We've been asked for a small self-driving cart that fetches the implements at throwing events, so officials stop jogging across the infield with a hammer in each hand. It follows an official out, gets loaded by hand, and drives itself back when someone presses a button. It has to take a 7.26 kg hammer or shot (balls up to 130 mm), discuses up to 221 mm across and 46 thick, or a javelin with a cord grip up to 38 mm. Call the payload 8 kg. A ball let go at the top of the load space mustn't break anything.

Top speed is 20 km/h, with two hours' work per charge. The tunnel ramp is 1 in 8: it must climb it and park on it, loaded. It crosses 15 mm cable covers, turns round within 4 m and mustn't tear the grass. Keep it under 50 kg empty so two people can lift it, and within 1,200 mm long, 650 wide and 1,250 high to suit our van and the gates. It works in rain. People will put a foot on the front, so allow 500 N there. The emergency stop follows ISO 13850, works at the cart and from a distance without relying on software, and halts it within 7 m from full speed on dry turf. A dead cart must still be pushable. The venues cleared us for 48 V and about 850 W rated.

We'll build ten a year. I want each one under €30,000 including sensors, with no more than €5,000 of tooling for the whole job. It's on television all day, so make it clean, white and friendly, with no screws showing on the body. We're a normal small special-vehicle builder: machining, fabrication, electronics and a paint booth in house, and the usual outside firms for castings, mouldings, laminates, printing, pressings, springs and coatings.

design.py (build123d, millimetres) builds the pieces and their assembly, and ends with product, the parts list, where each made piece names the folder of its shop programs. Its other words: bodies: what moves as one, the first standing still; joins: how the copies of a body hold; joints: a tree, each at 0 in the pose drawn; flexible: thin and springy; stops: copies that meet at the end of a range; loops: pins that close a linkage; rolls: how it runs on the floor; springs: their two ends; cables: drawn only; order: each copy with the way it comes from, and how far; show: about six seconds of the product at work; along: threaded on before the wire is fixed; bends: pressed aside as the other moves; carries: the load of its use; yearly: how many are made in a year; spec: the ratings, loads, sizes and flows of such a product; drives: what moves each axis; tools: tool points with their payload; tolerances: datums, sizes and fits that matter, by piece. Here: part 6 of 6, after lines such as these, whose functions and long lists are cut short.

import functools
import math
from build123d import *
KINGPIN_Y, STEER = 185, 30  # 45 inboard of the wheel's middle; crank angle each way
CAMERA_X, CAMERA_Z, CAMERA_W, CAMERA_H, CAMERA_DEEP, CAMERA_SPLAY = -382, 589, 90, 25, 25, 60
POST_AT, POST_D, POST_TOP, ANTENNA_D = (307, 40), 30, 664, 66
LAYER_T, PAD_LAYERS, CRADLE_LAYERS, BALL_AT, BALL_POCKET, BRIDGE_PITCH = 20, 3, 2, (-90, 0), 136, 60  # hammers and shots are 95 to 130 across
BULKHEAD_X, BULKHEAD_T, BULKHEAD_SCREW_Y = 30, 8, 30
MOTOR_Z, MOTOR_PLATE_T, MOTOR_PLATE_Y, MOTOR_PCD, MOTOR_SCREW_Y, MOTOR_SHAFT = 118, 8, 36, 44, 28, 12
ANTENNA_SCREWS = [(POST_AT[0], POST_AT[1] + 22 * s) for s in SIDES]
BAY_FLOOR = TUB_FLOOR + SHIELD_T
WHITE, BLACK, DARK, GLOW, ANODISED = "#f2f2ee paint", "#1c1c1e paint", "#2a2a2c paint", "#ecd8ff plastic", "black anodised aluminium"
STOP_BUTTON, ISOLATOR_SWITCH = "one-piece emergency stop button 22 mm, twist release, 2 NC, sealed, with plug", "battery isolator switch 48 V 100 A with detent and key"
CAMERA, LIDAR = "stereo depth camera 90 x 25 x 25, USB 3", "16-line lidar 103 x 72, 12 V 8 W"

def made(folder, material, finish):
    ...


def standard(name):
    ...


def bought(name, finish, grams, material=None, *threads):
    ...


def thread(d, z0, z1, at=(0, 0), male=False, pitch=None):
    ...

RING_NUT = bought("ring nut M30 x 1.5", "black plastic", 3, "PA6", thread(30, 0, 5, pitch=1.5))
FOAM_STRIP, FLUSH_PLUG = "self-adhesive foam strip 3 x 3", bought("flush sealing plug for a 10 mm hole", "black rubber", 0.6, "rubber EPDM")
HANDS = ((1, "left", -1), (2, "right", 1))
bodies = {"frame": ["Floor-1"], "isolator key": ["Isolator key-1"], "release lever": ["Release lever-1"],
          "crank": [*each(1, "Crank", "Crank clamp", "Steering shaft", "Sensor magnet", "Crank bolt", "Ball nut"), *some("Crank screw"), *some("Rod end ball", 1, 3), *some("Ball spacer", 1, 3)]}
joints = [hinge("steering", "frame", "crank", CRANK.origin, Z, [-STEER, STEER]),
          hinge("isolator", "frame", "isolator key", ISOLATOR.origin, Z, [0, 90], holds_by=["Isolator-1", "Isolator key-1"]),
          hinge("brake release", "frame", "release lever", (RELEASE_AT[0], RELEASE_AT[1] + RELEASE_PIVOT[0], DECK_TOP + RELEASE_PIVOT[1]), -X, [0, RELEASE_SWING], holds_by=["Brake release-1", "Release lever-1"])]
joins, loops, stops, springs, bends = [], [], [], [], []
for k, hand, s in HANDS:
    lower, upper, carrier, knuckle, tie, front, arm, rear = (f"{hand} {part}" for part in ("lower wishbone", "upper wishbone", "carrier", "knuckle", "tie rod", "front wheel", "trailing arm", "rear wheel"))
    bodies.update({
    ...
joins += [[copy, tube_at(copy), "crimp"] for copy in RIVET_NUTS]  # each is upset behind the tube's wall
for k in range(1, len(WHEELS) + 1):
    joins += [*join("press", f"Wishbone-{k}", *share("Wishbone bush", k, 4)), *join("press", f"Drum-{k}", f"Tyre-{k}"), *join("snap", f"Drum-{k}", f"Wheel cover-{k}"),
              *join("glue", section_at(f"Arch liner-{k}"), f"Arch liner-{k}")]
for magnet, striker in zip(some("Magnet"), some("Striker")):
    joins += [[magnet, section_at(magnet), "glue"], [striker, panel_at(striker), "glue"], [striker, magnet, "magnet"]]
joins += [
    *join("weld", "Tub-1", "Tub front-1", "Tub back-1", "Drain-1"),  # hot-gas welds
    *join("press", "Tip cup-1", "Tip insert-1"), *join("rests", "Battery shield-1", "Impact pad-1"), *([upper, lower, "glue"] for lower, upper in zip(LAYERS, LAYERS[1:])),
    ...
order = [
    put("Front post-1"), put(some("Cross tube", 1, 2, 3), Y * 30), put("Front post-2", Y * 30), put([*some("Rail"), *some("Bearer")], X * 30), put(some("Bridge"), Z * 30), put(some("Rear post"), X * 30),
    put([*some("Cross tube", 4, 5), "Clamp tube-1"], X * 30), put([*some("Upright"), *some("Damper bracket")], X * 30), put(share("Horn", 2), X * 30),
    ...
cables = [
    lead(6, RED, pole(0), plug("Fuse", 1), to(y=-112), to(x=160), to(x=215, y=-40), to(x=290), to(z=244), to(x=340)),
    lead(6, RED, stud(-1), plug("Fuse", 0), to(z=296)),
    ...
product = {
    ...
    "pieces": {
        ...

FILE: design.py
        "Ground sensor": bought("time-of-flight ground sensor 5 V, USB", "#303034 plastic", 18, None, *(thread(3, 0, 5, (x, 0)) for x in (-30, 30))),
        "Ground sensor screw": standard("ISO4762 M3x8"),
        "Turret screw": standard("ISO4762 M5x70"),
        "Rim plug": FLUSH_PLUG,
        "Camera housing": made("camera_housing", "PA12", BLACK),
        "Camera": bought(CAMERA, "aluminium", 64, "aluminium", {"male": False, "d": 6.35, "pitch": 1.27, "from": [0, -CAMERA_H / 2, -CAMERA_DEEP / 2], "to": [0, 8 - CAMERA_H / 2, -CAMERA_DEEP / 2]}),
        "Camera glass": bought(CAMERA, "#101014 plastic", 8),
        "Camera seal": bought("O-ring 65 x 1.5", "black rubber", 0.4, "rubber EPDM"),
        "Tripod screw": bought("button head screw 1/4-20 x 3/8", "blackened steel", 4, "steel", thread(6.35, 0, -9.5, male=True, pitch=1.27)),
        "Return button": bought("sealed push button 22 mm, 24 V 2 A", "blackened steel", 34, "stainless steel 304", thread(22, 0, -16, male=True, pitch=1)),
        "Reset button": bought("sealed push button 22 mm, 24 V 2 A", "blue paint", 34, "stainless steel 304", thread(22, 0, -16, male=True, pitch=1)),
        "Turret lid": made("turret_lid", "PA12", BLACK),
        "Lid insert": {"bought": "INSERT M4x6"},
        "Lid screw": standard("ISO4762 M4x40"),
        "Lid plug": FLUSH_PLUG,
        "Lid seal": bought("split sealing insert 17.5 x 16 for two cables", "black rubber", 1, "rubber EPDM"),
        "Lidar": bought(LIDAR, "#26262a paint", 790, "aluminium", thread(6.35, 0, 8, pitch=1.27)),
        "Lidar window": bought(LIDAR, "#1d3f70 plastic", 40),
        "Lidar cap": made("lidar_cap", "PA12", BLACK),
        "Cap insert": {"bought": "INSERT M3x4"},
        "Cap screw": standard("ISO4762 M3x14"),
        "Light ring": {**bought("addressable LED ring 5 V 2 W in opal silicone, 98 mm, self-adhesive", GLOW, 18, "silicone"), "flexible": True},
        "Rear deck": made("rear_deck", "PA12", BLACK),
        "Leg screw": standard("ISO4762 M4x55"),
        "Deck plug": FLUSH_PLUG,
        "Antenna post": made("antenna_post", "PA12", BLACK),
        "Post insert": {"bought": "INSERT M4x6"},
        "Post screw": standard("ISO7380 M4x12"),
        "Antenna": bought("satellite antenna 66 mm, 3 V", "#202022 plastic", 70, None, *(thread(3, 0, 6, (0, y - POST_AT[1])) for _, y in ANTENNA_SCREWS)),
        "Antenna screw": standard("ISO4762 M3x8"),
        "Isolator": bought(ISOLATOR_SWITCH, "black plastic", 95, "PA6", thread(30, 0, -12, male=True, pitch=1.5)),
        "Isolator key": bought(ISOLATOR_SWITCH, "#e01820 plastic", 10, "PA6"),
        "Isolator nut": RING_NUT,
        "Rest clamp": made("rest_clamp", "PA12", BLACK),
        "Clamp insert": {"bought": "INSERT M4x6"},
        "Clamp screw": standard("ISO4026 M4x10"),
        "Rest hoop": made("rest_hoop", "alloy steel 42CrMo4", "nickel"),
        "Rung": made("rung", "alloy steel 42CrMo4", "nickel"),
        "Head plate": made("head_plate", "alloy steel 42CrMo4", "nickel"),
        "Rest head": made("rest_head", "PA12", BLACK),
        "Rest jaw": made("rest_jaw", "acetal (POM)", "black plastic"),
        "Jaw pin": {"bought": "ISO2338 3x14"},
        "Jaw spring": made("jaw_spring", "stainless steel 304", "stainless steel"),
        "Head insert": {"bought": "INSERT M4x6"},
        "Head screw": standard("ISO7380 M4x8"),
    },
    "bodies": bodies,
    "joins": joins,
    "joints": joints,
    "stops": stops,
    "loops": loops,
    "springs": springs,
    "bends": bends,
    "rolls": {"along": [-1, 0, 0], "wheels": [[f"{hand} {end} wheel", f"Tyre-{k + 2 * (end == 'rear')}"] for end in ("front", "rear") for k, hand, _ in HANDS]},
    "drives": [*({"joint": f"{hand} rear wheel", "by": [f"Stator-{k}", f"Rotor ring-{k}"], "rated": 6, "peak": 15, "speed": 3540, "brake": True} for k, hand, _ in HANDS),  # 590 rpm is 20 km/h
               {"joint": "steering", "by": ["Steering motor-1", "Steering shaft-1"], "rated": 10, "peak": 15, "speed": 180}],
    "tools": [{"on": f"Impact pad-{PAD_LAYERS}", "at": [*BALL_AT, BAY_FLOOR + PAD_LAYERS * LAYER_T + 65], "payload_kg": 8}],
    "carries": [{"on": [f"Impact pad-{PAD_LAYERS}"], "newtons": 80}],
    "cables": cables,
    "order": order,
    "show": [{"light": True, "move": {"roll": 500}, "seconds": 1.5}, {"move": {"steering": STEER, "roll": 700}, "seconds": 1}, {"move": {"steering": -STEER, "roll": 900}, "seconds": 1.5},
             {"move": {"steering": 0, **{f"{hand} front spring": 4 for _, hand, _ in HANDS}, **{f"{hand} rear spring": 3 for _, hand, _ in HANDS}}, "seconds": 0.7},
             {"move": {"roll": 0, **{f"{hand} {end} spring": 0 for _, hand, _ in HANDS for end in ("front", "rear")}}, "seconds": 1.8}],
    "tolerances": {"Motor plate": {"datums": [[-BULKHEAD_X, 0, MOTOR_PLATE_T / 2]], "features": [{"at": [BULKHEAD_X, 0, MOTOR_PLATE_T / 2], "place": 0.05}]},
                   "together": [["Bulkhead", "Motor plate"]]},
    "spec": {"grams": 48000, "volts": 48, "watts": 850, "run_hours": 2},
}
